Machine shops and roll refurbishers load long, round work into lathes, racks and crates all shift. The pieces are rolls and tubes, some steel and some aluminium. They weigh up to 50 kg, too much for one person to lift, and many must be stood on end. Cranes are busy, and their slings let the work swing. These shops need a mobile rigid-arm lift assist manipulator: one operator wheels it to a bay, sets it firm, and guides the gripped work by hand as if it weighed little.

We are a handling-equipment firm and expect to sell 60 a year. Our works cost should stay under EUR 12,000. We cut, fold, machine, weld and paint metal in house. Regional suppliers offer castings, forgings, extrusions, mouldings, gears, springs, motors and fluid power.

The machine works indoors, at 5 to 40 °C, among metal dust and coolant mist. Every bay has 230 V sockets and dry compressed air on ISO 6150 B couplings. Work must not fall if the supply fails. Closing the grip must keep both hands occupied, to ISO 13851.

| Need | Target or limit |
|---|---|
| Payload | 50 kg |
| Greatest reach from the column | 2.3 m |
| Lifting travel | at least 1.1 m |
| Lowest point of tool, work level | within 100 mm of floor |
| Work | 110 to 150 mm diameter, 1.2 to 1.4 m long |
| Turning the work | level to upright |
| Swing round the column | at least 290°, blind sector chosen on site |
| Floor area over the supports | 1.75 m square |
| Clear height, arm raised | 3.8 m |
| Mass | up to 1.1 t |
| Air supply | 0.55 to 0.7 MPa, 550 L/min free air |
| Parked with its load | no drift when 2° out of level |

**Design reasoning**

## What 50 kg at 2.3 m asks of the floor

The worst case is the arm straight out with the work on end. I estimate a tilting moment of 4.4 kN m at the column, tool and arm included.

Bolting to the floor would settle this, but the machine must move. Standing on castors alone is too weak: the swivel pair can turn in to 460 mm from the column, so 970 kg × 9.81 × 0.460 m gives 4.4 kN m, no more than the load. Four screw feet on outriggers, 1,450 mm apart, raise that to 970 × 9.81 × 0.725 = 6.9 kN m, a factor of 1.57. Nothing yet stops someone lifting work with the feet still up, so before release the lift must be blocked until all four feet bear. The base is a 1,200 mm square plate, 20 mm thick. Its 226 kg is cheap ballast as well as structure.

The column is 180 × 6 mm tube with a section modulus of 138 cm³, so 4.4 kN m gives 32 MPa.

## Keeping the tool level while it rises

A single boom would tip the tool as it lifts. I use two parallel links, 1,320 mm long and 160 mm apart, which keep the elbow bracket level. A level 1,000 mm forearm hangs below it on an upright axis, so gravity does not swing it, and a post carries the tool down to the work. From 21° below level to 35° above, the links give 1,320 × (0.358 + 0.574) = 1,230 mm of lift.

With the forearm straight, the links carry about 1.9 kN m ÷ 0.16 m = 12 kN each. Bronze bushes at a friction of 0.12 on 30 mm pins would cost the operator about 65 N at the tool before it moved. Each pivot therefore has two tapered roller bearings. A spacer faced to its own pair takes the clamping force past the rollers.

## Balancing with air and iron

An electric hoist axis needs a drive, a load sensor, a safety controller and cables through the joints. An air cylinder at regulated pressure balances by itself, and the air is already in the bay. This choice is made largely on cost. For the same reason the three upright axes are pushed by hand and have no motors.

Arm and tool beyond the links are estimated at 187 kg. With the work, 237 kg × 9.81 × 1.32 m = 3.1 kN m, and the links add about 0.2. A 160 mm cylinder at 0.5 MPa pulls 9.4 kN on a 315 mm lever, which is 3.0 kN m, so alone it would stall. A 134 kg counterweight 675 mm behind the pivot takes off 0.9 kN m and also steadies the base. That leaves 2.4 kN m with the links level. At the top of travel the lever shrinks to 254 mm: 2.4 kN m is available against 2.0 needed.

Two regulators hold the pressures for the empty and the loaded tool. The loaded pressure comes only when work is clamped in both grippers.

## Three free axes that must stop and stay

Slew, elbow and wrist each turn on opposed tapered rollers in a greased housing. The slew pair stands 161 mm apart, so 4.4 kN m loads each bearing radially with 27 kN at most.

The loaded arm has an inertia of about 1,200 kg m². At 30°/s that is ½ × 1,200 × 0.524² = 165 J, so two 190 J elastomer dampers end the slew. Their post stands on any three neighbouring screws of the column joint's eight, which moves the blind sector in 45° steps.

Springs apply the parking brakes and air releases them, so lost air parks the arm. Slew and elbow each have a caliper and a 2,200 N cylinder, of the same design. The caliper floats, so both disc faces brake: 2,200 × 2 × 0.35 × 0.156 m = 240 N m at slew and 183 at the elbow. The wrist has a smaller plunger brake of 45 N m.

## Gripping round work and standing it up

Magnets fail on aluminium, and suction cups fit curved, oily work badly. Two grippers, 956 mm apart on a beam, each close a pair of padded jaws with one 100 mm cylinder, a crosshead and two links. Angled pads alone would squeeze round work upward, so a padded seat under the crosshead presses it down on them.

A 125 mm cylinder turns the beam. Upright is the hard end: work and tool need about 440 N m, and 6.1 kN on a 115 mm lever gives 700. Stop screws set both ends. The cylinder pushes 84 mm beside the tilt lug, which puts 6.1 kN × 0.084 m = 512 N m across it. Gussets make the lug's root a cross and keep that to 24 MPa.

## Making sixty a year

Sixty sets do not repay press tools or dies. Most of the structure is laser-cut S235 plate and sawn tube, welded, then machined or bored where axes must line up. S355 goes where stress or clamping is higher.

The bearing housings are ductile iron castings. The spindles are cast in 42CrMo4: cut from bar, the slew spindle would start at 54 kg and finish at 15. Cylinders, valves, bearings, brake cylinders, dampers, castors and feet are bought from standard ranges.

## Air lines and lost air

Supply air enters by an ISO 6150 B plug and passes a 10 litre receiver, a lockable shut-off valve and a filter regulator to a valve cabinet on the slewing column. One wrapped bundle follows the arm outside, with a slack loop at each joint, so a tube can be replaced without opening a bearing.

The blocking valve screws directly into the lift cylinder's port, and the rupture valve into the blocking valve. Check valves sit on the tilt cylinder and on the grippers' closing ports. They are there to hold the work if a hose bursts. How fast it sinks on a leak below the rupture valve's 700 L/min has to be worked out.

## Building and servicing it

Trolley, lower column and mast go up first, then head, links, lift cylinder, forearm, post and beam. A trestle carries the arm until the counterweights are on. Pressures, brake gaps and stop screws are set last. The three swivels have grease nipples, and bleeds let the cylinders down for repair.

## Check against the brief

- **Payload, 50 kg:** the lift cylinder has the torque over its whole travel; the complete machine is to be load tested.
- **Reach:** met, 2,320 mm with the links level. It falls to 2,081 mm at the top.
- **Lifting travel:** met, 1,230 mm.
- **Lowest point:** met, 80 mm above the floor.
- **Work size:** the jaws are laid out for 100 to 170 mm and span 1,060 mm. Grip on oily work standing upright is to be tested.
- **Level to upright:** met, 90° between the set screws.
- **Swing:** met, 327°. The larger slew dampers may take up to 37° of it.
- **Floor area:** met, 1,550 mm square over the feet. The counterweight sweeps beyond it overhead.
- **Set firm before lifting:** missed. How each foot senses that it bears, and how that signal passes the slew to the blocking valve, has to be worked out.
- **Height:** met, 3,394 mm over the raised elbow.
- **Mass:** estimated at 920 kg; to be weighed.
- **Air:** lifting at 15°/s draws about 1.55 L/s × 5 bar absolute, or 465 L/min of the 550: met for lifting alone. Tilting at 30°/s meanwhile adds about 350, so the receiver's reserve and the loss in the 12 × 8 mm supply tube must be worked out. The tool runs at 0.5 MPa, below the lowest supply.
- **No drift at 2°:** slew needs 4.4 kN m × 0.035 = 154 N m and has 240; elbow and wrist have larger factors. Lining friction and the balanced lift are to be tested.
- **Supply failure:** to be tested.
- **Dust, coolant mist, 5 to 40 °C:** not shown. The bearings are sealed but the brake discs are open. Slew needs a lining friction of 0.23, to be measured wet, and a disc guard if it falls short. The dampers must be tried at both temperatures.
- **Wheeled by one operator:** not shown. The push that starts 920 kg on 125 mm castors has to be worked out and measured.
- **ISO 13851:** the two Grip buttons are just over 260 mm apart, edge to edge. The full control is to be tested.
- **Cost:** not costed; the parts must be priced before release. Hand-pushed axes, air balancing, plate weldments and one brake design for slew and elbow serve it.

Weak spots remain. The arm feels like some 220 kg when pushed sideways at full reach; the force to start and stop it must be measured, and the buyer asked if that is light enough. With the work on end, the slew stop takes an estimated 188 J of its 190. A push just over 30°/s would overload it, so before release both dampers must go up in size, to suit the fastest swing measured by hand, and the post and lug that take their force must be strengthened to match. Second dampers on the lug would not serve: each pair would meet 28° askew and could slip apart. The model still has the 190 J dampers with the unstrengthened post and lug, and it lacks the block on lifting with the feet up. The tool passes over the base only with the arm raised. The elbow brake's pad gap must be set with the forearm folded under it, where the disc runs lowest.

design.py (build123d, millimetres) builds the pieces and their assembly, and ends with product, the parts list, where each made piece names the folder of its shop programs. Its other words: bodies: what moves as one, the first standing still; joins: how the copies of a body hold; joints: a tree, each at 0 in the pose drawn; stops: copies that meet at the end of a range; loops: pins that close a linkage; followers: pushed along until they touch; cables: drawn only; order: each copy with the way it comes from, and how far; show: about six seconds of the product at work; carries: the load of its use; yearly: how many are made in a year; spec: the ratings, loads, sizes and flows of such a product; drives: what moves each axis; tools: tool points with their payload. Part 1 of 6:

FILE: design.py
"""Mobile pneumatic rigid-arm lift assist: 50 kg at 2.3 m, with a tilting beam and two grippers."""

import math
from functools import cache
from types import SimpleNamespace as Sizes

from build123d import *


# ---------------------------------------------------------------- sizes

SLEW, DROP, BEND, SWIVEL, TILT = 252, 20, -42, 153, 6
# Travel: links below and above level, beam from level. The swivels' travel follows from their stops.
LIFT_DOWN, LIFT_UP, TILT_UP = 21, 35, 90
PAYLOAD_KG, SUPPLY_MPA = 50, 0.5

# Metric screws: coarse pitch, clearance hole, width across flats, cap head, key
PITCH = {4: 0.7, 5: 0.8, 6: 1, 8: 1.25, 10: 1.5, 12: 1.75, 16: 2, 20: 2.5}
CLEARANCE = {4: 4.5, 5: 5.5, 6: 6.6, 8: 9, 10: 11, 12: 13.5, 16: 17.5}
FLATS = {6: 10, 8: 13, 10: 16, 12: 18, 16: 24, 20: 30, 22: 27, 27: 41, 36: 55, 40: 46}
CAP_HEAD = {4: 7, 5: 8.5, 6: 10, 8: 13, 10: 16, 12: 18, 16: 24}
BUTTON_HEAD = {5: 9.5, 6: 10.5, 8: 14, 10: 17.5}
KEY = {4: 3, 5: 4, 6: 5, 8: 6, 10: 8, 12: 10, 16: 14}
NUT_HIGH, NYLON_NUT_HIGH = {6: 5.2, 8: 6.8, 10: 8.4, 12: 10.8, 16: 14.8, 20: 18}, {6: 7, 8: 9.2, 10: 11.4}
# ISO 228 pipe threads and their push-in fittings
G34 = Sizes(d=26.4, pitch=1.814, stud=14, flats=32, body=25, nose=30, tube=16, way=12)
G12 = Sizes(d=21, pitch=1.814, stud=12, flats=24, body=19, rise=19, nose=28, tube=12, way=8)
G12_TOOL = Sizes(d=21, pitch=1.814, stud=12, flats=24, body=16, rise=15, nose=24, tube=8, way=5, top=36)
G12_CHECK = Sizes(d=21, pitch=1.814, stud=12, flats=24, body=24, rise=19, nose=30, tube=8, way=5, top=44)  # a check valve in a cylinder's port
G18 = Sizes(d=9.7, pitch=0.907, stud=7, flats=12, body=11, rise=11, nose=17, tube=6, way=4)
POWER_TUBE, SIGNAL_TUBE = 8, 4  # in the bundle

# Base
BASE, BASE_T, BASE_R, CASTOR_H = 1200, 20, 25, 165
DECK = CASTOR_H + BASE_T
RIB_OFFSET, RIB_END, RIB_H, RIB_T, RIB_TAPER = 200, 500, 50, 10, 200
CASTOR_X, CASTOR_Y, CASTOR_HOLES, CASTOR_PLATE = 545, 495, (30, 40), (80, 105, 5)
WHEEL_D, WHEEL_W, WHEEL_AXLE, CASTOR_TRAIL = 125, 45, 12, 35
LEG, LEG_WALL, LEG_FROM, LEG_TO, CAP_T = 60, 5, 654, 1056, 4  # radii from the column
LEG_BOLTS, FOOT_RADIUS, LEG_INSERT, LEG_WASHER = (686, 785), 1025, 30, (17, 30, 3)
FOOT_D, FOOT_SOLE, FOOT_TOP = 100, 8, 236
HOOP_D, HOOP_WALL, HOOP_W, HOOP_TOP, HOOP_R, HOOP_Y = 40, 2.5, 600, 825, 80, 548
HOOP_FOOT, HOOP_FOOT_T, HOOP_SCREWS = 96, 8, 36

# Column
COLUMN, COLUMN_WALL = 180, 6
FOOT_PLATE, FOOT_PLATE_T, FOOT_BOLTS = 600, 20, 270
GUSSET_TOE, GUSSET_H, GUSSET_LAND, GUSSET_T = 280, 360, 20, 20
JOINT_Z, JOINT_D, JOINT_T, JOINT_PCD = 1075, 290, 20, 255
PLUG_T, PLUG_SPIGOT, HUB_PCD = 20, 8, 146
HEAD_Z, HEAD_PLATE, HEAD_T, HEAD_BOLTS, HEAD_DOWELS = 2255, 230, 15, 92, 98
SHELF_Z, SHELF_T, SHELF_W, SHELF_END, SHELF_GUSSET = 1520, 15, 150, 370, (210, 105)
SADDLE_T, SADDLE_W, SADDLE_FROM, SADDLE_FACE, SADDLE_SCREWS = 15, 260, 50, 105, 115

# Swivels. z runs from the spindle's seating face into the housing
# Bearings: ISO 355 tapered rollers; wide, cone and cup are their T, B and C. Nuts and washers: DIN 981 KM and DIN 5406 MB. Seals: DIN 3760.
# Spindles: castings in G42CrMo4+QT1 to EN 10293, quenched and tempered before they are turned.
SWIVEL_D, SWIVEL_PCD, SWIVEL_T = 205, 180, 14
SLEW_UNIT = Sizes(
    bearing="32018", bore=90, outside=140, wide=32, cone=32, cup=24, first=52, second=213, bearing_grams=1750,
    hub=COLUMN, hub_t=25, pilot=80, pilot_h=5, collar=110, hollow=40,
    body=COLUMN, nose=36, seal=12, flange=JOINT_D, flange_t=JOINT_T, height=240, spigot=160, spigot_h=5, spigot_play=0.6,
    nut="KM18", nut_d=120, nut_h=16, pitch=2, washer="MB18", washer_t=1.75, washer_grams=50, tab=10, tab_in=3.5, keyway=(12, 4),
    nipple_z=110)
ELBOW_UNIT = Sizes(
    bearing="32012", bore=60, outside=95, wide=23, cone=23, cup=17.5, first=36, second=107, bearing_grams=590,
    hub=SWIVEL_D, hub_t=SWIVEL_T, pilot=50, pilot_h=12, collar=70, hollow=0,
    body=118, nose=16, seal=10, flange=SWIVEL_D, flange_t=15, height=144, spigot=108, spigot_h=3, spigot_play=0.1,
    nut="KM12", nut_d=80, nut_h=11, pitch=2, washer="MB12", washer_t=1.5, washer_grams=25, tab=8, tab_in=2.5, keyway=(10, 3.5),
    peg=80, tooth=35, sleeve=(19.6, 40, 28), nipple_z=83)
WRIST_UNIT = Sizes(
    bearing="30209", bore=45, outside=85, wide=20.75, cone=19, cup=16, first=36, second=96, bearing_grams=480,
    hub=SWIVEL_D, hub_t=SWIVEL_T, pilot=50, pilot_h=6, collar=55, hollow=0,
    body=104, nose=16, seal=10, flange=SWIVEL_D, flange_t=SWIVEL_T, height=130, spigot=96, spigot_h=3, spigot_play=0.1,
    nut="KM9", nut_d=65, nut_h=10, pitch=1.5, washer="MB9", washer_t=1.25, washer_grams=15, tab=6, tab_in=2.5, keyway=(8, 3.5),
    peg=150, tooth=12, sleeve=(19.6, 50, 36), nipple_z=76)
PILOT_PLAY, RECESS = 0.06, 4
SPINDLE_ROOT_R = 5  # between each spindle's flange and its seal land
BEARING_PRESS = 0.045  # journals to m6, housing seats to P7; the cone under each nut slides on h6
# The slew stops on two dampers; each takes 190 J, which is the loaded arm at 30 degrees a second, with 12 kN.
# Their post stands on any three screws of the column joint, so that the blind sector is set to suit the site
DAMPER_D, DAMPER_L, DAMPER_R, DAMPER_STUD, DAMPER_AT, DAMPER_Z = 65, 58, 20, 12, 310, 1330
STOP_POST, STOP_FOOT_T, STOP_FOOT_TIP, STOP_FOOT_SCREWS = (90, 30), 20, 120, (1, 2, 3)
SLEW_LUG_ROOT, SLEW_LUG_T, SLEW_STRIKER = 100, 20, (60, 60, 25)
# Elbow and wrist stop with a tooth on a peg under a buffer sleeve. The elbow's tooth is keyed into its housing, and passes over the peg's collar
PEG_D, PEG_SPIGOT, PEG_COLLAR = 20, 12, (30, 4)
TOOTH_SEAT, TOOTH_T, TOOTH_Z, TOOTH_L, TOOTH_SCREWS, TOOTH_PLAY, TOOTH_CORNER = 54, 25, 19, 85, (68, 92), 0.2, 10
# The wrist's peg stands on a tongue of the forearm's tip plate; its sleeve takes 10 J, which is the loaded tool at 60 degrees a second, with 5 kN
WRIST_COLLAR, PEG_TONGUE = (40, 12), (60, 26)  # the tongue's radii at the axis and at the peg
STOP_Z, STOP_T, STOP_WING, STOP_WRAP, STOP_SCREWS = 20, 25, 12, 72, (35, 60)  # the saddle's wrap and its screws in degrees from the tooth
STOP_ROOT, STOP_WAIST, STOP_NECK, STOP_TIP = 56, (100, 44), 135, 160  # the tooth's width at the housing, radius and width past the brake's plunger, radii of its neck and tip
SLEW_LUG, FOREARM_PEG, ELBOW_STOP, WRIST_STOP = 170, 90, 270, 90  # degrees on the head, forearm, elbow and post

# Parking brakes: a spring presses a lined plunger on each disc. They hold 240, 180 and 45 N m at slew, elbow and wrist, and are clear from 0.4 MPa.
DISC_T, SLEW_DISC, SLEW_DISC_SEAT, SLEW_DISC_PCD, ELBOW_DISC = 6, 344, 148, 164, 270
RING_T, RING_BORE, RING_PCD = 4, 112, 134  # the wrist's friction ring
PAD_D, PAD_T, PAD_INSET, PAD_GAP, PAD_STUD, BRAKE_LIFT = 26, 4, 16, 0.5, 9, 2
# The caliper's lower jaw is short, so that it passes the 5 mm fillet weld in front of the forearm's root plate
CALIPER = Sizes(back=52, throat=20, jaw=10, under=19.5, lip=10.5, roof=47, top=59, ear=68, ear_h=25, ear_r=7)
# Each caliper floats on two pins, with room for an arm that is welded 3 off its height; a nut on its hanger sets the backing pad's gap
# At the elbow that gap is set with the forearm folded under the caliper, where the disc runs lowest.
GUIDE_SPOT, GUIDE_D, GUIDE_PLAY, GUIDE_BUSH, GUIDE_SHANK, GUIDE_SHOULDER, GUIDE_END = (36, 54), 16, 0.1, 18, 26, 12, -18
CALIPER_FLOAT, HANGER_SPOT, HANGER_L, HANGER_IN = 4, (45, -22), 90, 12
BRAKE_SIDE, BRAKE_SCREWS, BRAKE_BORE, BRAKE_H, BRAKE_SUNK, BRAKE_SPRING = 75, 28.25, 63, 54, 10, 2200  # screws to ISO 21287
BRAKE_ARM_T, BRAKE_ARM_EDGE, BRAKE_ARM_NOTCH = 12, 18, 20
SLEW_BRAKE_AT, ELBOW_BRAKE_AT = 125, 140
PLUNGER = Sizes(radius=92, d=58, high=70, bore=50, rod=12, pad=20, spring=1400)  # under the wrist's stop

# Parallelogram
PIVOT_Z, LINK, LINK_GAP = 2585, 1320, 160
TUBE, TUBE_WALL, LINK_SETBACK = 80, 5, 27
BOSS_D, BOSS_L, PIN_D = 88, 100, 30
# Each pivot turns on two ISO 355 tapered rollers, back to back, packed with grease behind DIN 3760 seals
PIVOT_UNIT = Sizes(bearing="32206", bore=PIN_D, outside=62, wide=21.25, cone=20, cup=17, sunk=8, shoulder=54, collar=40, seal=7, bearing_grams=290)
BOSS_GAP, SHIM_T, CHEEK_T, END_WASHER = 2, 1, 12, (13, 50, 6)
CHEEK_IN = BOSS_L / 2 + BOSS_GAP
CHEEK_OUT = CHEEK_IN + CHEEK_T
HEAD_CHEEK_W, HEAD_TOP, LID_T, LID_DOWN, LID_SCREWS, HEAD_WEB_H = 210, 2790, 15, 15, (-65, 0, 65), 140
BUFFER_H, BRACKET_T, BRACKET_Y, UP_STOP_AT, DOWN_STOP_AT = 20, 15, 20, 115, 120
UP_BUFFER, DOWN_BUFFER, BUFFER_SEAT = (30, 8, 10), (70, 12, 12), (72, 72, 12)  # diameter, stud and its length; the lower one carries the arm without air
# The lower link presses a valve in the buffer's seat from half a degree above its stop; heights from the seat's top
STOP_VALVE = Sizes(x=66, tongue=14, thread=12, pitch=1, nut=6, d=20, foot=-38, neck=-16, top=18, plunger=6, tip=32.6, travel=8)
STRIKER = (76, 72, 10)  # spreads the buffers' force over a link's side walls
TAIL_T, TAIL_LAP, TAIL_ROOT, TAIL_TIP, LEVER, TAIL_TIES, WEIGHT_AT = 10, 85, 116, 80, 315, (460, 250), 675
WEIGHT_D, WEIGHT_THICK, WEIGHT_THIN, AXLE_D, AXLE_HOLE, TIE_D = 280, 100, 50, 24, 24.5, 20
ELBOW_PIN_Z, ELBOW_BASE_T, ELBOW_CHEEK_W, ELBOW_NOSE_R, ELBOW_FRONT_H = 315, 15, 140, 52, 220
ELBOW_TIES = (70, ELBOW_PIN_Z - LINK_GAP / 2)

# Forearm and post; heights on the post count down from its flange's top
FOREARM, FOREARM_PAST, FOREARM_PLATE_T = 1000, 60, 15
POST_WALL, POST_FLANGE_T, POST_END, POST_FOOT_T, TILT_Z = 8, 12, 548, 15, 704
EYE_D, EYE_L, EYE_BORE, EYE_LUG_R, EYE_LUG_T = 60, 91, 38, 44, 20  # bushed eyes of the tilt and the lift cylinder
TILT_EAR, TILT_SCREW_X, TILT_SCREW_L = (96, 82, 114), 84, 80  # reach, underside and top from the tilt pin; its screw sets the beam upright
# The tilt cylinder stalls on both stops, 84 beside the lug, so a gusset on each side makes the lug's root a cross
TILT_LUG_T, TILT_LUG_ROOT, TILT_GUSSET_HEEL = 25, 74, 8
# The lug's tail carries the level stop: its back, front and tip, and the screw's depth and length. The screw is drawn backed off; run in, it sets the beam level
TILT_TAIL, LEVEL_SCREW_Z, LEVEL_SCREW_L = (-22, 10, -115), -100, 60
BUSH_FLANGE, BUSH_FLANGE_T, BUSH_L = 46, 4, 30  # ISO 2795
BUSH_PRESS = 0.06  # every bronze bush over its H7 seat
FORK_IN, FORK_T = 50, 15

# Air cylinders: the 160 bore to ISO 15552, the 125 and 100 bores to the SC tie-rod series
LIFT_RAM = Sizes(bore=160, stroke=350, side=180, cap=50, piston=80, wall=5, ties=140, tie=16, mount=16, rod=40, thread=36, pitch=2,
                 thread_l=72, stickout=80, gland=65, gland_h=50, port=G34, port_side=90, nut=18, eye=125, eye_bore=35, eye_r=40, eye_w=43, trunnion=0)
TILT_RAM = Sizes(bore=125, stroke=250, side=136, cap=30, piston=55, wall=4, ties=110, tie=12, mount=0, rod=32, thread=27, pitch=2,
                 thread_l=54, stickout=22, gland=50, gland_h=18, port=G12_TOOL, port_side=90, nut=13.5, eye=110, eye_bore=30, eye_r=35, eye_w=37, trunnion=180)
GRIP_RAM = Sizes(bore=100, stroke=50, side=112, cap=34, piston=45, wall=3.5, ties=84, tie=10, mount=10, rod=25, thread=20, pitch=1.5,
                 thread_l=40, stickout=35, gland=45, gland_h=20, port=G12_TOOL, port_side=90, nut=10, trunnion=0)
RAM_PIVOT, RAM_FOOT_T, RAM_FOOT_DROP, SHELF_LUG_R = (-275, 1570), 15, 55, 35
TRUNNION_X, TRUNNION_Z, TRUNNION_D, TRUNNION_L, TRUNNION_SPAN, TRUNNION_RING = -128, 249, 25, 25, 160, (140, 32)
BLOCK_T, BLOCK_FOOT, BLOCK_H, BLOCK_R, BLOCK_BORE, BLOCK_SCREWS = 20, 19, 112, 27, 28, 43
MOUNT_T, MOUNT_FRONT, CLAMP_T, CLAMP_HALF, CLAMP_BOLTS = 12, -196, 10, 64, (50, 42)
THRUST_KEY, KEY_GAP = (60, 12, 10), 0.2  # welded on with the trunnion plate as their gauge

# Handle
BAR, BAR_WALL, BAR_CAP_T, BAR_Z, LOWER_BAR_END, UPPER_BAR = 35, 3, 3, 530, 520, (262, 722)
BAR_CLAMP_X, BAR_CLAMP, BAR_BOLTS, BAR_HOLE_X = 390, (76, 72, 8), (25, 24), 305
LOOP_X, LOOP_SLOPE, LOOP_L, LOOP_W, LOOP_D, LOOP_WALL, LOOP_R = 700, 60, 305, 340, 25, 2, 50
PANEL_L, PANEL_W, PANEL_T, BUTTON_PITCH, BUTTON_D = 196, 84, 3, 42, 22
GRIP_BUTTON_OUT = 15  # each Grip button stands out of its row, toward the loop
BOX, BOX_WALL, BOX_SCREWS = (190, 72, 60), 3, (86, 27)

# Tool; heights count down from the tilt pin
CRANK, CRANK_ANGLE, CRANK_W, CRANK_TIE_AT, CRANK_TIE_Z, CRANK_GAP = 166, 138, 80, 85, 100, 38
TILT_RAM_Y = -(FORK_IN + FORK_T + CRANK_GAP / 2)
YOKE_HALF = FORK_IN + 2 * FORK_T + CRANK_GAP
YOKE_BASE, YOKE_T, YOKE_WEB_H, YOKE_WEB_T = (130, 256), 12, 66, 15
BEAM, BEAM_WALL, BEAM_TOP, BEAM_HALF, GRIPPER_X = 70, 4, 153, 402, 478
# Gripper; x runs outward from its cylinder, heights count down from the beam's underside
GRIP_PLATE, GRIP_PLATE_W, GRIP_PLATE_T = (-181, 76), 140, 12
GRIP_CLAMP_X, GRIP_CLAMP, GRIP_BOLTS = -130, (102, 124, 10), (35, 46)
JAW_T, JAW_IN, JAW_PLAY, JAW_PIN, JAW_BUSH, JAW_TIE_D = 10, 42, 1, 16, 18, 14
JAW_PIVOT, JAW_KNEE, JAW_TIP, JAW_DRIVE = (48, -40), (138, -202), (44, -384), (86, -118)
JAW_TIES, JAW_HALF_WIDTHS = ((68, -76), (109, -258)), (19, 28, 16)  # half widths at the pivot, the knee and the tip
JAW_BAR_W, JAW_BAR_T, JAW_BAR_SCREWS, JAW_BAR_IN, JAW_PAD_T = 58, 12, 34, 8, 8  # the pads stand 3 proud of the plates, and take round work of 100 to 170
JAW_LUG_DOWN, CROSSHEAD, CROSS_PIN_Y, CROSS_PIN_Z, CROSS_WINDOW = 48, (36, 76, 116), 22, 70, (16, 30, 94)
TOGGLE_T, TOGGLE_R, TOGGLE_EYE_R, TOGGLE_SLEEVE_D = 15, 15, 21, 26
# A padded seat under the crosshead presses the work down on the jaw pads, with 760 to 960 N at 0.5 MPa
SEAT_Z, SEAT_D, SEAT_PAD_T, SEAT_FOOT, SEAT_THREAD, SEAT_STEM, SEAT_NUT = -290, 40, 6, 16, 16, 80, 8
SENSOR, SENSOR_SPOT, SENSOR_SCREWS, SENSOR_NOSE_Z = (20, 12, 76), (26, 63), 5, 57  # a part-present valve behind each cylinder

# Headed pins: head, clip groove (DIN 6799 on 16, DIN 471 above), groove width, end beyond the groove
PIN_ENDS = {16: (20, 12, 1.35, 3), 30: (35, 28.6, 1.6, 3), 35: (40, 33, 1.6, 3.5)}
PIN_HEAD, PIN_PLAY, GROOVE_EDGE, CENTRE_HOLE = 3, 0.05, 0.4, 4
END_PLAY, FORK_SHIM = 0.4, 2  # over a fork of coated plate, DIN 988 shims of 0 to 4 under the clip take up what its width leaves
SHIM_D = {16: 22, 30: 42, 35: 45}

# Cabinet (own x across, y up, z toward the door), receiver and filter
CABINET, CABINET_Z, SHEET, SHEET_R, CABINET_SCREWS = (320, 480, 180), 1928, 1.5, 1.5, 175
DOOR_DEEP, DOOR_GAP, DOOR_SHORT, HINGE_INSET, HINGE_Y, LOCK_X, LOCK_Y = 18, 2, 4, 10, 170, 125, -45
VALVE_PLATE, VALVE_SPACER = (260, 400, 6), 10
GLAND_SIZES, GLAND_FLATS = (40, 20, 12, 25, 16), {12: 15, 16: 20, 20: 24, 25: 29, 40: 46}  # bundle, supply, slew brake, lift, pilots
GLAND_SPOTS = ((-60, 42), (-50, 115), (15, 40), (100, 130), (105, 85))
REGULATOR_SPOTS, BOOSTER_SPOT, MANIFOLD_SPOT = ((-55, 140), (55, 140)), (-75, 60), (55, 60)
VALVE_PITCH = 31
VALVE_SPOTS = (*((VALVE_PITCH * (k - 3.5), -60, 0) for k in range(8)), (-60, 16, 90), (60, 16, 90), (55, 100, 90))  # x, y and turn
REGULATOR_SCREWS, MANIFOLD_SCREWS, VALVE_SCREWS, VALVE_FOOT, PORT_Z, SOCKET_DEEP = 41, 64, 52, 4, 55, 8
TANK_D, TANK_H, TANK_Z, TANK_Y, TANK_SADDLES, TANK_PORTS = 200, 405, 1765, -255, (1840, 2040), (300, 205)
FILTER_PLATE, FILTER_Y, FILTER_SCREWS = (150, 60, 6), -125, 58
BUNDLE_D, HANDLE_HOSE_D, LINK_CLIPS, FOREARM_CLIPS = 28, 16, (430, 750, 1060), (120, 355, 710)
POST_CLIP, BUNDLE_END, POST_VENT = (16, 385), 440, (20, 493)  # across the post, and down it
CABLE_TIE, POST_TIES = (4.8, 1.2), (408, 430)
TEE_X, TEE_TURN, TEE_LEG, TEE_H, TEE_EARS = 105, -45, 24, 15, ((11, 11), (-11, 11))
COUPLING_D, COUPLING_SPOT, COUPLING_HEADING = 26, (-345, -35), -75


# ---------------------------------------------------------------- drawing aids

UP, DOWN = (0, 0, 1), (0, 0, -1)
STANDING = (Align.CENTER, Align.CENTER, Align.MIN)
HANGING = (Align.CENTER, Align.CENTER, Align.MAX)
SIDES = (1, -1)


def polar(radius, angle, centre=(0, 0)):
    return centre[0] + radius * math.cos(math.radians(angle)), centre[1] + radius * math.sin(math.radians(angle))


def turned(point, angle):
    return polar(point[1], angle + 90, polar(point[0], angle))


def bolt_circle(d, count, first=0):
    return [polar(d / 2, first + 360 * k / count) for k in range(count)]


def corners(x, y, centre=(0, 0)):
    return [(centre[0] + i * x, centre[1] + j * y) for i in SIDES for j in SIDES]


def heading(a, b):
    return math.degrees(math.atan2(b[1] - a[1], b[0] - a[0]))


def on(z, spots):
    return [(x, y, z) for x, y in spots]


def drilled(d, spots, deep, along=DOWN, **more):
    """Through holes; more may give a countersink's diameter or a counterbore's diameter and depth."""
    return [dict(at=at, along=along, d=d, deep=deep, **more) for at in spots]


def tapped(m, spots, deep, along=DOWN, blind=False, pitch=None):
    pitch = pitch or PITCH[m]
    return drilled(m, spots, deep, along, pitch=pitch, blind=blind)


def reamed(d, spots, deep, along=DOWN, blind=False):
    return drilled(d, spots, deep, along, reamed=True, blind=blind)


def countersunk(m, spots, deep, along=DOWN):
    return drilled(CLEARANCE[m], spots, deep, along, countersink=round(2.24 * m + 0.2, 1))  # ISO 10642


def radial(radius, angle, z):
    """The spot and the way of a hole that enters a round wall."""
    return dict(spots=[(*polar(radius, angle), z)], along=(*polar(-1, angle), 0))


def pilot_hole(hole):
    """Diameter and full-diameter depth of the drill under a tap or reamer."""
    if "pitch" in hole:
        return round(hole["d"] - hole["pitch"], 1), hole["deep"] + 3 * hole["pitch"] * hole["blind"]
    if "reamed" in hole:
        return hole["d"] - 0.2, hole["deep"] + 0.5 * hole["blind"]
    return hole["d"], hole["deep"]


def cut_holes(holes):
    """Sinks a list of holes into the part that is being built."""
    for hole in holes:
        with Locations(Plane(hole["at"], z_dir=hole["along"])):
            Cylinder(hole["d"] / 2, hole["deep"], align=STANDING, mode=Mode.SUBTRACT)
            if hole.get("blind"):
                d, deep = pilot_hole(hole)
                Cylinder(d / 2, deep, align=STANDING, mode=Mode.SUBTRACT)
                with Locations((0, 0, deep)):
                    Cone(d / 2, 0, 0.3 * d, align=STANDING, mode=Mode.SUBTRACT)
            if "countersink" in hole:
                Cone(hole["countersink"] / 2, 0, hole["countersink"] / 2, align=STANDING, mode=Mode.SUBTRACT)
            if "counterbore" in hole:
                Cylinder(hole["counterbore"][0] / 2, hole["counterbore"][1], align=STANDING, mode=Mode.SUBTRACT)


def outline(points, plane=Plane.XY):
    """A sketch through (x, y) or (x, y, corner radius)."""
    if sum(a[0] * b[1] - a[1] * b[0] for a, b in zip(points, [*points[1:], points[0]])) < 0:
        points = points[::-1]
    with BuildSketch(plane) as shape:
        Polygon(*[p[:2] for p in points], align=None)
        for x, y, radius in (p for p in points if len(p) == 3):
            fillet(shape.vertices().sort_by_distance((x, y, 0))[0], radius)
    return shape.sketch


def mirrored(half):
    """An outline's points on the side of +y, followed by their images."""
    return [*half, *((x, -y, *radius) for x, y, *radius in half[::-1])]


def chamfered(section):
    """A half section of (diameter, z) or (diameter, z, chamfer), as (radius, z) with the chamfers cut."""
    points = []
    for before, here, after in zip([section[-1], *section], section, [*section[1:], section[0]]):
        corner = Vector(here[0] / 2, here[1])
        ends = [corner + (Vector(p[0] / 2, p[1]) - corner).normalized() * here[2] for p in (before, after)] if len(here) == 3 else [corner]
        points += [(round(p.X, 4), round(p.Y, 4)) for p in ends]
    return points


def half_section(section):
    return outline(chamfered(section), Plane.XZ)


def both_sides(half, wide):
    """A section that is the same from both faces."""
    return [*half, *((d, wide - z, *edge) for d, z, *edge in half[::-1])]


def centred_end(z):
    """The end of a section with a 60 degree centre hole for the tailstock."""
    return [(CENTRE_HOLE, z), (0, z - CENTRE_HOLE * math.cos(math.radians(30)))]


def ring_section(bore, outside, length, edge=0.5):
    return [(bore, 0, edge), (outside, 0, edge), (outside, length, edge), (bore, length, edge)]


def rod_section(d, length, edge=0.5):
    return [(0, 0), (d, 0, edge), (d, length, edge), (0, length)]


def box_section(side, wall, x=0):
    """EN 10219 square tube, across X at x."""
    with BuildSketch(Plane.YZ.offset(x)) as section:
        RectangleRounded(side, side, 2 * wall)
        RectangleRounded(side - 2 * wall, side - 2 * wall, wall, mode=Mode.SUBTRACT)
    return section.sketch


def hexagon(flats, z=0):
    with BuildSketch(Plane.XY.offset(z)) as shape:
        RegularPolygon(flats / 2, 6, major_radius=False)
    return shape.sketch


def tangent_points(a, ra, b, rb, side):
    """Where a straight edge touches the circles about a and b, on the left (1) or right (-1) of a to b."""
    angle = heading(a, b) + side * math.degrees(math.acos((ra - rb) / math.dist(a, b)))
    return polar(ra, angle, a), polar(rb, angle, b)


def taper(a, ra, b, rb):
    """A sketch of two rounds and the straight edges between them."""
    left, right = (tangent_points(a, ra, b, rb, side) for side in SIDES)
    with BuildSketch() as shape:
        with BuildLine():
            Line(*right)
            ThreePointArc(right[1], polar(rb, heading(a, b), b), left[1])
            Line(left[1], left[0])
            ThreePointArc(left[0], polar(ra, heading(b, a), a), right[0])
        make_face()
    return shape.sketch


def length_of(ram):
    return 2 * ram.cap + ram.piston + ram.stroke


# ---------------------------------------------------------------- base

QUARTERS, DIAGONALS = (0, 90, 180, 270), (45, 135, 225, 315)
FOOT_BOLT_SPOTS = [(i * FOOT_BOLTS, j * FOOT_BOLTS) for i in (-1, 0, 1) for j in (-1, 0, 1) if i or j]
LEG_BOLT_SPOTS = [polar(radius, angle) for angle in DIAGONALS for radius in LEG_BOLTS]
CASTOR_SPOTS = [(i * CASTOR_X, j * CASTOR_Y) for j in (-1, 1) for i in SIDES]
CASTOR_SCREW_SPOTS = [spot for centre in CASTOR_SPOTS for spot in corners(*CASTOR_HOLES, centre)]
HOOP_SPOTS = [(side * HOOP_W / 2, HOOP_Y) for side in SIDES]
HOOP_SCREW_SPOTS = [spot for centre in HOOP_SPOTS for spot in corners(HOOP_SCREWS, HOOP_SCREWS, centre)]
BASE_HOLES = (tapped(16, on(BASE_T, FOOT_BOLT_SPOTS + LEG_BOLT_SPOTS), BASE_T) + tapped(10, on(BASE_T, CASTOR_SCREW_SPOTS), BASE_T)
              + tapped(8, on(BASE_T, HOOP_SCREW_SPOTS), BASE_T))


def make_base_plate():
    with BuildPart() as plate:
        with BuildSketch():
            RectangleRounded(BASE, BASE, BASE_R)
        extrude(amount=BASE_T)
        cut_holes(BASE_HOLES)
    return plate.part


def make_base_rib():
    """One of four that butt on each other round the column, under the plate."""
    start = RIB_T / 2 - RIB_OFFSET
    with BuildPart() as rib:
        extrude(outline([(start, 0), (start, -RIB_H), (RIB_END - RIB_TAPER, -RIB_H), (RIB_END, -RIB_T), (RIB_END, 0)]), RIB_T)
    return rib.part


LEG_HOLES = drilled(LEG_INSERT, [(x, 0, LEG / 2) for x in (*LEG_BOLTS, FOOT_RADIUS)], LEG)


def make_outrigger():
    with BuildPart() as tube:
        extrude(box_section(LEG, LEG_WALL, LEG_FROM), LEG_TO - LEG_FROM)
        cut_holes(LEG_HOLES)
    return tube.part


def make_tube_cap(side, wall, thick=CAP_T):
    """Closes a square tube; it stands back 1 all round for the weld."""
    with BuildPart() as cap:
        with BuildSketch():
            RectangleRounded(side - 2, side - 2, 2 * wall - 1)
        extrude(amount=thick)
    return cap.part


def make_outrigger_cap():
    return make_tube_cap(LEG, LEG_WALL)


LEG_SLEEVE = ring_section(CLEARANCE[16], LEG_INSERT - 0.3, LEG)  # keeps the bolt from crushing the tube
FOOT_BOSS = rod_section(LEG_INSERT - 0.3, LEG)
FOOT_BOSS_HOLES = tapped(20, [(0, 0, LEG)], LEG)


def make_turned(section, holes=()):
    with BuildPart() as piece:
        revolve(half_section(section), Axis.Z)
        cut_holes(holes)
    return piece.part


def make_outrigger_sleeve():
    return make_turned(LEG_SLEEVE)


def make_foot_boss():
    return make_turned(FOOT_BOSS, FOOT_BOSS_HOLES)


HOOP_H = HOOP_TOP - DECK - HOOP_FOOT_T


def make_bent_tube(points, radius, d, wall):
    with BuildPart() as tube:
        with BuildLine() as centre:
            FilletPolyline(*points, radius=radius)
        with BuildSketch(Plane(points[0], z_dir=Vector(points[1]) - Vector(points[0]))):
            Circle(d / 2)
            Circle(d / 2 - wall, mode=Mode.SUBTRACT)
        sweep(path=centre.line)
    return tube.part


HOOP_PATH = [(-HOOP_W / 2, 0, 0), (-HOOP_W / 2, 0, HOOP_H), (HOOP_W / 2, 0, HOOP_H), (HOOP_W / 2, 0, 0)]


def make_push_hoop():
    return make_bent_tube(HOOP_PATH, HOOP_R, HOOP_D, HOOP_WALL)


def make_plate(length, width, thick, holes=(), radius=3):
    """A plain rectangle with round corners, about its middle."""
    with BuildPart() as plate:
        with BuildSketch():
            RectangleRounded(length, width, radius) if radius else Rectangle(length, width)
        extrude(amount=thick)
        cut_holes(holes)
    return plate.part


def make_hoop_foot():
    return make_plate(HOOP_FOOT, HOOP_FOOT, HOOP_FOOT_T, drilled(CLEARANCE[8], on(HOOP_FOOT_T, [(0, 0), *corners(HOOP_SCREWS, HOOP_SCREWS)]), HOOP_FOOT_T), 8)


# ---------------------------------------------------------------- column

COLUMN_FOOT_Z = DECK + FOOT_PLATE_T
LOWER_COLUMN_L = JOINT_Z - JOINT_T - COLUMN_FOOT_Z
HUB_Z = JOINT_Z + SLEW_UNIT.height
UPPER_COLUMN_L = HEAD_Z - HEAD_T - HUB_Z - PLUG_T
JOINT_SPOTS, HUB_SPOTS = bolt_circle(JOINT_PCD, 8, 12), bolt_circle(HUB_PCD, 8, 22.5)
HEAD_BOLT_SPOTS, HEAD_DOWEL_SPOTS = corners(HEAD_BOLTS, HEAD_BOLTS), [(0, side * HEAD_DOWELS) for side in SIDES]
FOOT_PLATE_HOLES = drilled(CLEARANCE[16], on(FOOT_PLATE_T, FOOT_BOLT_SPOTS), FOOT_PLATE_T)


def make_column_foot_plate():
    with BuildPart() as plate:
        with BuildSketch():
            RectangleRounded(FOOT_PLATE, FOOT_PLATE, 20)
            Circle(COLUMN / 2 - 20, mode=Mode.SUBTRACT)
        extrude(amount=FOOT_PLATE_T)
        cut_holes(FOOT_PLATE_HOLES)
    return plate.part


def make_column(length):
    with BuildPart() as tube:
        with BuildSketch():
            Circle(COLUMN / 2)
            Circle(COLUMN / 2 - COLUMN_WALL, mode=Mode.SUBTRACT)
        extrude(amount=length)
    return tube.part


def make_lower_column():
    return make_column(LOWER_COLUMN_L)


def make_upper_column():
    return make_column(UPPER_COLUMN_L)


def make_gusset(reach, high, land, thick):
    """Its heel is cut off to pass the weld in the corner."""
    with BuildPart() as gusset:
        extrude(outline([(12, 0), (reach, 0), (reach, land), (land, high), (0, high), (0, 12)]), thick)
    return gusset.part


def make_foot_gusset():
    return make_gusset(GUSSET_TOE - COLUMN / 2, GUSSET_H, GUSSET_LAND, GUSSET_T)


def make_disc(d, thick, holes=(), bore=0):
    with BuildPart() as disc:
        with BuildSketch():
            Circle(d / 2)
            if bore:
                Circle(bore / 2, mode=Mode.SUBTRACT)
        extrude(amount=thick)
        cut_holes(holes)
    return disc.part


COLUMN_FLANGE_HOLES = drilled(CLEARANCE[16], on(JOINT_T, JOINT_SPOTS), JOINT_T)


def make_column_flange():
    return make_disc(JOINT_D, JOINT_T, COLUMN_FLANGE_HOLES, SLEW_UNIT.spigot)


PLUG_SEAT = COLUMN - 2 * COLUMN_WALL - 0.6
COLUMN_PLUG = [(SLEW_UNIT.pilot, 0, 1), (COLUMN, 0, 1), (COLUMN, PLUG_T, 2), (PLUG_SEAT, PLUG_T), (PLUG_SEAT, PLUG_T + PLUG_SPIGOT, 1), (SLEW_UNIT.pilot, PLUG_T + PLUG_SPIGOT, 1)]
PLUG_HOLES = tapped(12, on(0, HUB_SPOTS), PLUG_T + PLUG_SPIGOT, UP)


def make_column_plug():
    return make_turned(COLUMN_PLUG, PLUG_HOLES)


HEAD_PLATE_HOLES = drilled(CLEARANCE[16], on(HEAD_T, [(0, 0), *HEAD_BOLT_SPOTS]), HEAD_T) + reamed(10, on(HEAD_T, HEAD_DOWEL_SPOTS), HEAD_T)


def make_head_plate():
    """Caps the column, and is the head's base."""
    return make_plate(HEAD_PLATE, HEAD_PLATE, HEAD_T, HEAD_PLATE_HOLES, 10)


def make_column_arm(start, end, width, thick, holes=(), radius=6):
    """A level plate that is welded to the column and stands out along x."""
    with BuildPart() as arm:
        extrude(outline([(start, -width / 2), (end, -width / 2, radius), (end, width / 2, radius), (start, width / 2)]), thick)
        Cylinder(COLUMN / 2, thick, align=STANDING, mode=Mode.SUBTRACT)
        cut_holes(holes)
    return arm.part


def make_cylinder_shelf():
    return make_column_arm(60, SHELF_END, SHELF_W, SHELF_T, radius=15)


def make_shelf_gusset():
    return make_gusset(*SHELF_GUSSET, 15, SHELF_T)


SHELF_LUG_HOLES = reamed(PIN_D, [(0, 0, FORK_T)], FORK_T)


def make_shelf_lug():
    foot = SHELF_Z - RAM_PIVOT[1]
    with BuildPart() as lug:
        extrude(taper((0, 0), SHELF_LUG_R, (0, 2 * foot), 1.7 * SHELF_LUG_R), FORK_T)
        split(bisect_by=Plane((0, foot, 0), z_dir=(0, 1, 0)))
        cut_holes(SHELF_LUG_HOLES)
    return lug.part


SADDLE_HOLES = tapped(8, [(SADDLE_FACE, side * SADDLE_SCREWS, SADDLE_T / 2) for side in SIDES], 18, (-1, 0, 0), blind=True)


def make_column_saddle():
    return make_column_arm(SADDLE_FROM, SADDLE_FACE, SADDLE_W, SADDLE_T, SADDLE_HOLES, 2)


FILTER_PLATE_HOLES = tapped(6, [(side * FILTER_SCREWS, 18, FILTER_PLATE[2]) for side in SIDES], FILTER_PLATE[2])


def make_filter_plate():
    return make_plate(*FILTER_PLATE, FILTER_PLATE_HOLES, 6)


# ---------------------------------------------------------------- swivels and brakes

SWIVEL_SPOTS = bolt_circle(SWIVEL_PCD, 6)
RING_SPOTS = bolt_circle(RING_PCD, 3, 90)


def nut_seat(unit):
    return unit.second + unit.wide + unit.washer_t


def spindle_end(unit):
    return math.ceil(nut_seat(unit) + unit.nut_h + 2)


def thread_relief(unit):
    """Where the groove behind the spindle's thread begins and ends."""
    return math.floor(unit.second + unit.wide - 5), math.floor(unit.second + unit.wide - 1)


def spindle_section(unit):
    pilot, end, (low, high), root = unit.pilot - PILOT_PLAY, spindle_end(unit), thread_relief(unit), unit.bore - 3
    journal = [(unit.bore + BEARING_PRESS, unit.first), (unit.bore + BEARING_PRESS, unit.first + unit.wide), (unit.bore, unit.first + unit.wide + 1)]
    back, front = ((unit.hollow, -unit.pilot_h, 1), [(unit.hollow, end, 1)]) if unit.hollow else ((0, -unit.pilot_h), centred_end(end))
    return [back, (pilot, -unit.pilot_h, 1), (pilot, 0), (unit.hub, 0, 1), (unit.hub, unit.hub_t, 1), (unit.collar, unit.hub_t),
            (unit.collar, unit.first, 1), *journal, (unit.bore, low), (root, low), (root, high), (unit.bore, high), (unit.bore, end, 1.5), *front]


def housing_section(unit):
    spigot, end, under = unit.spigot - unit.spigot_play, unit.height + unit.spigot_h, unit.height - unit.flange_t
    bore, shoulder, first_seat = unit.outside - BEARING_PRESS, unit.outside - 10, unit.first + unit.wide
    nose = [(unit.body, unit.nose, 1)]
    if unit is SLEW_UNIT:
        seat = SLEW_DISC_SEAT - 0.6
        nose = [(seat, unit.nose, 0.5), (seat, unit.nose + 5), (unit.body, unit.nose + 5, 1)]
    return [(bore, unit.nose, 1), *nose, (unit.body, under, 3), (unit.flange, under, 1), (unit.flange, unit.height, 1), (spigot, unit.height), (spigot, end, 0.8),
            (bore, end, 1), (bore, unit.second), (shoulder, unit.second), (shoulder, first_seat), (bore, first_seat)]


def keyway_end(unit):
    """Centre of the round end of the keyway, which passes the tab washer."""
    return math.floor(unit.second + unit.wide - 1)


def make_spindle(unit, holes):
    with BuildPart() as spindle:
        with BuildSketch(Plane.XZ) as section:
            add(outline(chamfered(spindle_section(unit))))
            fillet(section.vertices().sort_by_distance((unit.collar / 2, unit.hub_t, 0))[0], SPINDLE_ROOT_R)
        revolve(axis=Axis.Z)
        wide, deep = unit.keyway
        with BuildSketch(Plane.YZ.offset(unit.bore / 2 - deep)):
            SlotCenterPoint((0, spindle_end(unit)), (0, keyway_end(unit)), wide)
        extrude(amount=deep + 1, mode=Mode.SUBTRACT)
        cut_holes(holes)
    return spindle.part


def stop_screw_holes(radius, angle, make, **more):
    return [hole for side in SIDES for off in STOP_SCREWS for hole in make(8, **radial(radius, angle + side * off, STOP_Z + STOP_T / 2), **more)]


def nipple_hole(unit, angle):
    return tapped(6, deep=(unit.body - unit.outside) / 2 + 6, **radial(unit.body / 2, angle, unit.nipple_z))


def stop_angle(unit):
    """Between the peg and the middle of the tooth when the buffer touches."""
    return math.degrees(math.asin((unit.tooth + unit.sleeve[1]) / 2 / unit.peg))


# The slew and wrist units stand upside down, so their angles run the other way.
SLEW_NIPPLE, ELBOW_NIPPLE, WRIST_NIPPLE = 90, 200, 200
SLEW_DISC_SPOTS = bolt_circle(SLEW_DISC_PCD, 6)
JACKING_HOLES = tapped(8, on(0, bolt_circle(HUB_PCD, 2, 90)), SLEW_UNIT.hub_t, UP)  # to push the pilot out of its plug
SLEW_SPINDLE_HOLES = drilled(CLEARANCE[12], on(SLEW_UNIT.hub_t, HUB_SPOTS), SLEW_UNIT.hub_t, counterbore=(20, 13)) + JACKING_HOLES
SLEW_HOUSING_HOLES = (drilled(CLEARANCE[16], [(x, -y, SLEW_UNIT.height) for x, y in JOINT_SPOTS], JOINT_T)
                      + tapped(8, on(SLEW_UNIT.nose + 5, SLEW_DISC_SPOTS), 14, UP, blind=True) + nipple_hole(SLEW_UNIT, SLEW_NIPPLE))
ELBOW_PEG_SPOT, WRIST_PEG_SPOT = polar(ELBOW_UNIT.peg, FOREARM_PEG), polar(WRIST_UNIT.peg, FOREARM_PEG)
ELBOW_SPINDLE_HOLES = drilled(CLEARANCE[10], on(0, SWIVEL_SPOTS), SWIVEL_T, UP) + reamed(PEG_D, on(0, [ELBOW_PEG_SPOT]), SWIVEL_T, UP)
TOOTH_THREADS = tapped(10, [(0, -TOOTH_SEAT, z) for z in TOOTH_SCREWS], 12, (0, 1, 0))
TOOTH_SLOT_END = TOOTH_Z + TOOTH_L + TOOTH_CORNER + 1
ELBOW_HOUSING_HOLES = drilled(CLEARANCE[10], on(ELBOW_UNIT.height, SWIVEL_SPOTS), ELBOW_UNIT.flange_t) + nipple_hole(ELBOW_UNIT, ELBOW_NIPPLE)
TIP_BOLT_SPOTS = [spot for spot in SWIVEL_SPOTS if spot != SWIVEL_SPOTS[3]]  # the sixth lies under the forearm
WRIST_SPINDLE_HOLES = tapped(10, on(0, TIP_BOLT_SPOTS), SWIVEL_T, UP) + tapped(5, on(0, RING_SPOTS), SWIVEL_T, UP)
WRIST_HOUSING_HOLES = (drilled(CLEARANCE[10], on(WRIST_UNIT.height, SWIVEL_SPOTS), SWIVEL_T) + tapped(10, on(WRIST_UNIT.height, [polar(PLUNGER.radius, -WRIST_STOP)]), SWIVEL_T)
                       + stop_screw_holes(WRIST_UNIT.body / 2, -WRIST_STOP, tapped, deep=(WRIST_UNIT.body - WRIST_UNIT.outside) / 2 + 1) + nipple_hole(WRIST_UNIT, WRIST_NIPPLE))


def make_slew_spindle():
    return make_spindle(SLEW_UNIT, SLEW_SPINDLE_HOLES)


def make_elbow_spindle():
    return make_spindle(ELBOW_UNIT, ELBOW_SPINDLE_HOLES)


def make_wrist_spindle():
    return make_spindle(WRIST_UNIT, WRIST_SPINDLE_HOLES)


def make_slew_housing():
    return make_turned(housing_section(SLEW_UNIT), SLEW_HOUSING_HOLES)


def make_elbow_housing():
    half = (ELBOW_UNIT.tooth + TOOTH_PLAY) / 2
    with BuildPart() as housing:
        revolve(half_section(housing_section(ELBOW_UNIT)), Axis.Z)
        slot = [(-half, 0), (half, 0), (half, TOOTH_SLOT_END, TOOTH_CORNER), (-half, TOOTH_SLOT_END, TOOTH_CORNER)]
        extrude(outline(slot, Plane.XZ.offset(TOOTH_SEAT)), TOOTH_T, mode=Mode.SUBTRACT)
        cut_holes(ELBOW_HOUSING_HOLES + TOOTH_THREADS)
    return housing.part


def make_wrist_housing():
    return make_turned(housing_section(WRIST_UNIT), WRIST_HOUSING_HOLES)


TOOTH_HOLES = drilled(CLEARANCE[10], [(TOOTH_T / 2, 0, z - TOOTH_Z) for z in TOOTH_SCREWS], TOOTH_T, (-1, 0, 0))
PEG_TOP = PEG_COLLAR[1] + ELBOW_UNIT.sleeve[2]
ELBOW_PEG = [(0, -PEG_SPIGOT), (PEG_D - 0.03, -PEG_SPIGOT, 0.8), (PEG_D - 0.03, 0), (PEG_COLLAR[0], 0, 0.5), (*PEG_COLLAR, 0.5), (PEG_D, PEG_COLLAR[1]), (PEG_D, PEG_TOP, 1.5), (0, PEG_TOP)]
ELBOW_PEG_HOLES = tapped(12, [(0, 0, -PEG_SPIGOT)], 21, UP, blind=True)


def make_elbow_stop():
    return make_plate(TOOTH_T, ELBOW_UNIT.tooth, TOOTH_L, TOOTH_HOLES, 0)


def make_elbow_stop_peg():
    return make_turned(ELBOW_PEG, ELBOW_PEG_HOLES)


WRIST_PEG_L = WRIST_COLLAR[1] + WRIST_UNIT.sleeve[2]
WRIST_PEG = [(0, 0), (WRIST_COLLAR[0], 0, 0.5), (*WRIST_COLLAR, 0.5), (PEG_D, WRIST_COLLAR[1]), (PEG_D, WRIST_PEG_L, 1.5), (0, WRIST_PEG_L)]
WRIST_PEG_HOLES = tapped(12, [(0, 0, 0)], 19, UP, blind=True)
WRIST_STOP_HOLES = [{**hole, "at": (*hole["at"][:2], STOP_T / 2)} for hole in stop_screw_holes(WRIST_UNIT.body / 2 + STOP_WING, 0, countersunk, deep=STOP_WING + 1)]
PLUNGER_WAY = drilled(PLUNGER.pad + 2, [(PLUNGER.radius, 0, STOP_T)], STOP_T)


def make_wrist_stop_peg():
    return make_turned(WRIST_PEG, WRIST_PEG_HOLES)


def make_wrist_stop():
    """A saddle on the housing, out of which the tooth stands; the brake's plunger passes through it."""
    seat, half = WRIST_UNIT.body / 2, WRIST_UNIT.tooth / 2
    with BuildPart() as stop:
        with BuildSketch():
            Circle(seat + STOP_WING)
            add(outline([(0, 0), polar(STOP_TIP, -STOP_WRAP), (STOP_TIP, 0), polar(STOP_TIP, STOP_WRAP)]), mode=Mode.INTERSECT)
            add(outline(mirrored([(seat, STOP_ROOT / 2), (STOP_WAIST[0], STOP_WAIST[1] / 2), (STOP_NECK, half), (STOP_TIP, half, 3)])))
            Circle(seat, mode=Mode.SUBTRACT)
        extrude(amount=STOP_T)
        cut_holes(WRIST_STOP_HOLES + PLUNGER_WAY)
    return stop.part


def make_slew_stop_lug():
    """Welded to the upper column over its plug; it carries the striker."""
    tip, half = DAMPER_AT - SLEW_STRIKER[0] / 2, SLEW_STRIKER[2] / 2
    with BuildPart() as lug:
        extrude(outline([(60, -SLEW_LUG_ROOT / 2), (COLUMN / 2, -SLEW_LUG_ROOT / 2), (tip, -half), (tip, half), (COLUMN / 2, SLEW_LUG_ROOT / 2), (60, SLEW_LUG_ROOT / 2)]), SLEW_LUG_T)
        Cylinder(COLUMN / 2, SLEW_LUG_T, align=STANDING, mode=Mode.SUBTRACT)
    return lug.part


def make_slew_striker():
    return make_plate(*SLEW_STRIKER)


SLEW_POST = heading((0, 0), JOINT_SPOTS[STOP_FOOT_SCREWS[1]])
STOP_POST_Z = JOINT_Z + JOINT_T + STOP_FOOT_T
STOP_POST_L = DAMPER_Z + STOP_POST[0] / 2 - STOP_POST_Z
STOP_FOOT_HOLES = drilled(CLEARANCE[16], on(STOP_FOOT_T, [turned(JOINT_SPOTS[k], -SLEW_POST) for k in STOP_FOOT_SCREWS]), STOP_FOOT_T)

STOP_POST_HOLES = tapped(12, [(0, STOP_POST[1] / 2, DAMPER_Z - STOP_POST_Z)], STOP_POST[1], (0, -1, 0))


def make_slew_stop_foot():
    end, half = DAMPER_AT + STOP_POST[0] / 2 + 10, STOP_FOOT_TIP / 2
    with BuildPart() as foot:
        extrude(outline([(58, -120, 8), (118, -120, 20), (end, -half, 10), (end, half, 10), (118, 120, 20), (58, 120, 8)]), STOP_FOOT_T)
        Cylinder(COLUMN / 2 + 4, STOP_FOOT_T, align=STANDING, mode=Mode.SUBTRACT)
        cut_holes(STOP_FOOT_HOLES)
    return foot.part


def make_slew_stop_post():
    return make_plate(*STOP_POST, STOP_POST_L, STOP_POST_HOLES, 0)


def slew_stop_angle():
    """Between the post and the lug when the striker touches the rounded rim of a damper."""
    rim = (DAMPER_AT - DAMPER_D / 2 + DAMPER_R, STOP_POST[1] / 2 + DAMPER_L - DAMPER_R)
    return heading((0, 0), rim) + math.degrees(math.asin((DAMPER_R + SLEW_STRIKER[2] / 2) / math.hypot(*rim)))


SLEW_DISC_HOLES = drilled(CLEARANCE[8], on(DISC_T, SLEW_DISC_SPOTS), DISC_T)
ELBOW_DISC_HOLES = drilled(CLEARANCE[10], on(DISC_T, SWIVEL_SPOTS), DISC_T) + drilled(CLEARANCE[12], on(DISC_T, [ELBOW_PEG_SPOT]), DISC_T)
RING_HOLES = countersunk(5, on(RING_T, RING_SPOTS), RING_T)


def make_slew_brake_disc():
    return make_disc(SLEW_DISC, DISC_T, SLEW_DISC_HOLES, SLEW_DISC_SEAT)


def make_elbow_brake_disc():
    return make_disc(ELBOW_DISC, DISC_T, ELBOW_DISC_HOLES, ELBOW_UNIT.pilot + 0.6)


def make_wrist_brake_ring():
    return make_disc(SWIVEL_D, RING_T, RING_HOLES, RING_BORE)


# At slew and elbow the plunger meets the disc and lifts the caliper on its pins, until the backing pad bears too, so that both faces brake.
# Released, the caliper sinks back on its hanger. A brake's origin lies on the disc's top face under the plunger; x points away from the axis.
BRAKE_SPOTS, GUIDE_SPOTS = corners(BRAKE_SCREWS, BRAKE_SCREWS), [(GUIDE_SPOT[0], side * GUIDE_SPOT[1]) for side in SIDES]
BRAKE_TOP = CALIPER.top + BRAKE_H + CALIPER_FLOAT
CALIPER_HOLES = (tapped(6, on(CALIPER.top, [s for s in BRAKE_SPOTS if s[0] < 0]), CALIPER.top - CALIPER.roof)
                 + tapped(6, on(CALIPER.top, [HANGER_SPOT, *(s for s in BRAKE_SPOTS if s[0] > 0)]), HANGER_IN + 2, blind=True)
                 + drilled(PAD_D + 1, [(0, 0, CALIPER.top)], CALIPER.top - CALIPER.roof) + tapped(10, [(0, 0, -CALIPER.under)], CALIPER.under - CALIPER.lip, UP)
                 + [{**hole, "countersink": GUIDE_BUSH + 1} for hole in reamed(GUIDE_BUSH, on(-CALIPER.under, GUIDE_SPOTS), CALIPER.ear_h, UP)])
SLEW_PAD_R, ELBOW_PAD_R = SLEW_DISC / 2 - PAD_INSET, ELBOW_DISC / 2 - PAD_INSET


def caliper_back():
    """The outline of the caliper's back with its two ears, as (y, z)."""
    c, half, ear_top = CALIPER, BRAKE_SIDE / 2, CALIPER.ear_h - CALIPER.under
    return [(y, z, *radius) for z, y, *radius in mirrored([(-c.under, c.ear), (ear_top, c.ear), (ear_top, half, c.ear_r), (c.top, half)])]


def make_brake_caliper():
    c, half = CALIPER, BRAKE_SIDE / 2
    side = [(-half, c.top), (-half, c.roof), (c.throat, c.roof), (c.throat, -c.lip), (-c.jaw, -c.lip), (-c.jaw, -c.under), (c.back, -c.under), (c.back, c.top)]
    with BuildPart() as caliper:
        extrude(outline(side, Plane.XZ), half, both=True)
        extrude(outline(caliper_back(), Plane.YZ.offset(c.throat)), c.back - c.throat)
        cut_holes(CALIPER_HOLES)
    return caliper.part


# z runs down from the arm. The pins find their places in the bushes before their screws are drawn up.
GUIDE_SHANK_L, GUIDE_PIN_L = BRAKE_TOP - GUIDE_SHOULDER, BRAKE_TOP - GUIDE_END
GUIDE_PIN = [(0, 0), (GUIDE_SHANK, 0, 0.5), (GUIDE_SHANK, GUIDE_SHANK_L, 1), (GUIDE_D - GUIDE_PLAY, GUIDE_SHANK_L), (GUIDE_D - GUIDE_PLAY, GUIDE_PIN_L, 1), *centred_end(GUIDE_PIN_L)]
GUIDE_PIN_HOLES = tapped(12, [(0, 0, 0)], 22, UP, blind=True)


def make_caliper_guide_pin():
    return make_turned(GUIDE_PIN, GUIDE_PIN_HOLES)


def brake_arm_holes(radius):
    return [hole for m, spots in ((12, GUIDE_SPOTS), (6, [HANGER_SPOT])) for hole in drilled(CLEARANCE[m], [(radius + x, y, BRAKE_ARM_T) for x, y in spots], BRAKE_ARM_T)]


def brake_arm_fork(radius):
    """One prong, round a guide pin; the brake's tube rises between the two."""
    pin, wide, notch = radius + GUIDE_SPOT[0], GUIDE_SPOT[1] + BRAKE_ARM_EDGE, BRAKE_ARM_NOTCH / 2
    return [(pin - BRAKE_ARM_EDGE, wide, 10), (pin + BRAKE_ARM_EDGE, wide, 14), (pin + BRAKE_ARM_EDGE, notch, 3), (pin, notch, 6)]


SLEW_ARM_HOLES = brake_arm_holes(SLEW_PAD_R)
ELBOW_ARM_BOLTS = [turned(spot, -ELBOW_BRAKE_AT) for spot in SWIVEL_SPOTS[2:4]]
ELBOW_ARM_HOLES = brake_arm_holes(ELBOW_PAD_R) + tapped(10, on(BRAKE_ARM_T, ELBOW_ARM_BOLTS), BRAKE_ARM_T)


def make_slew_brake_arm():
    with BuildPart() as arm:
        extrude(outline(mirrored([(70, 45), *brake_arm_fork(SLEW_PAD_R)])), BRAKE_ARM_T)
        Cylinder(COLUMN / 2, BRAKE_ARM_T, align=STANDING, mode=Mode.SUBTRACT)
        cut_holes(SLEW_ARM_HOLES)
    return arm.part


def make_elbow_brake_arm():
    with BuildPart() as arm:
        _, *prong = brake_arm_fork(ELBOW_PAD_R)
        extrude(outline(mirrored([(52, prong[0][1], 8), *prong])), BRAKE_ARM_T)
        Cylinder(ELBOW_UNIT.body / 2 + 4, BRAKE_ARM_T, align=STANDING, mode=Mode.SUBTRACT)
        cut_holes(ELBOW_ARM_HOLES)
    return arm.part


# ---------------------------------------------------------------- head and parallelogram

HEAD_FLOOR = HEAD_Z + HEAD_T
LID_Z = HEAD_TOP - LID_DOWN - LID_T


def cheek_bores(top):
    """For the sleeves of two pivots, with a lead-in."""
    return [{**hole, "countersink": hole["d"] + 1.6} for hole in reamed(PIVOT_UNIT.collar, [(0, top - k * LINK_GAP, CHEEK_T) for k in (0, 1)], CHEEK_T)]


PIVOT_BORES = cheek_bores(PIVOT_Z - HEAD_FLOOR)
HEAD_CHEEK_HOLES = countersunk(8, [(x, LID_Z + LID_T / 2 - HEAD_FLOOR, CHEEK_T) for x in LID_SCREWS], CHEEK_T)


def make_head_cheek():
    half, high = HEAD_CHEEK_W / 2, HEAD_TOP - HEAD_FLOOR
    with BuildPart() as cheek:
        extrude(outline([(-half, 0), (half, 0), (half, high, 15), (-half, high, 15)]), CHEEK_T)
        cut_holes(PIVOT_BORES + HEAD_CHEEK_HOLES)
    return cheek.part


def make_head_web():
    return make_plate(2 * CHEEK_IN, HEAD_WEB_H, CHEEK_T, radius=0)
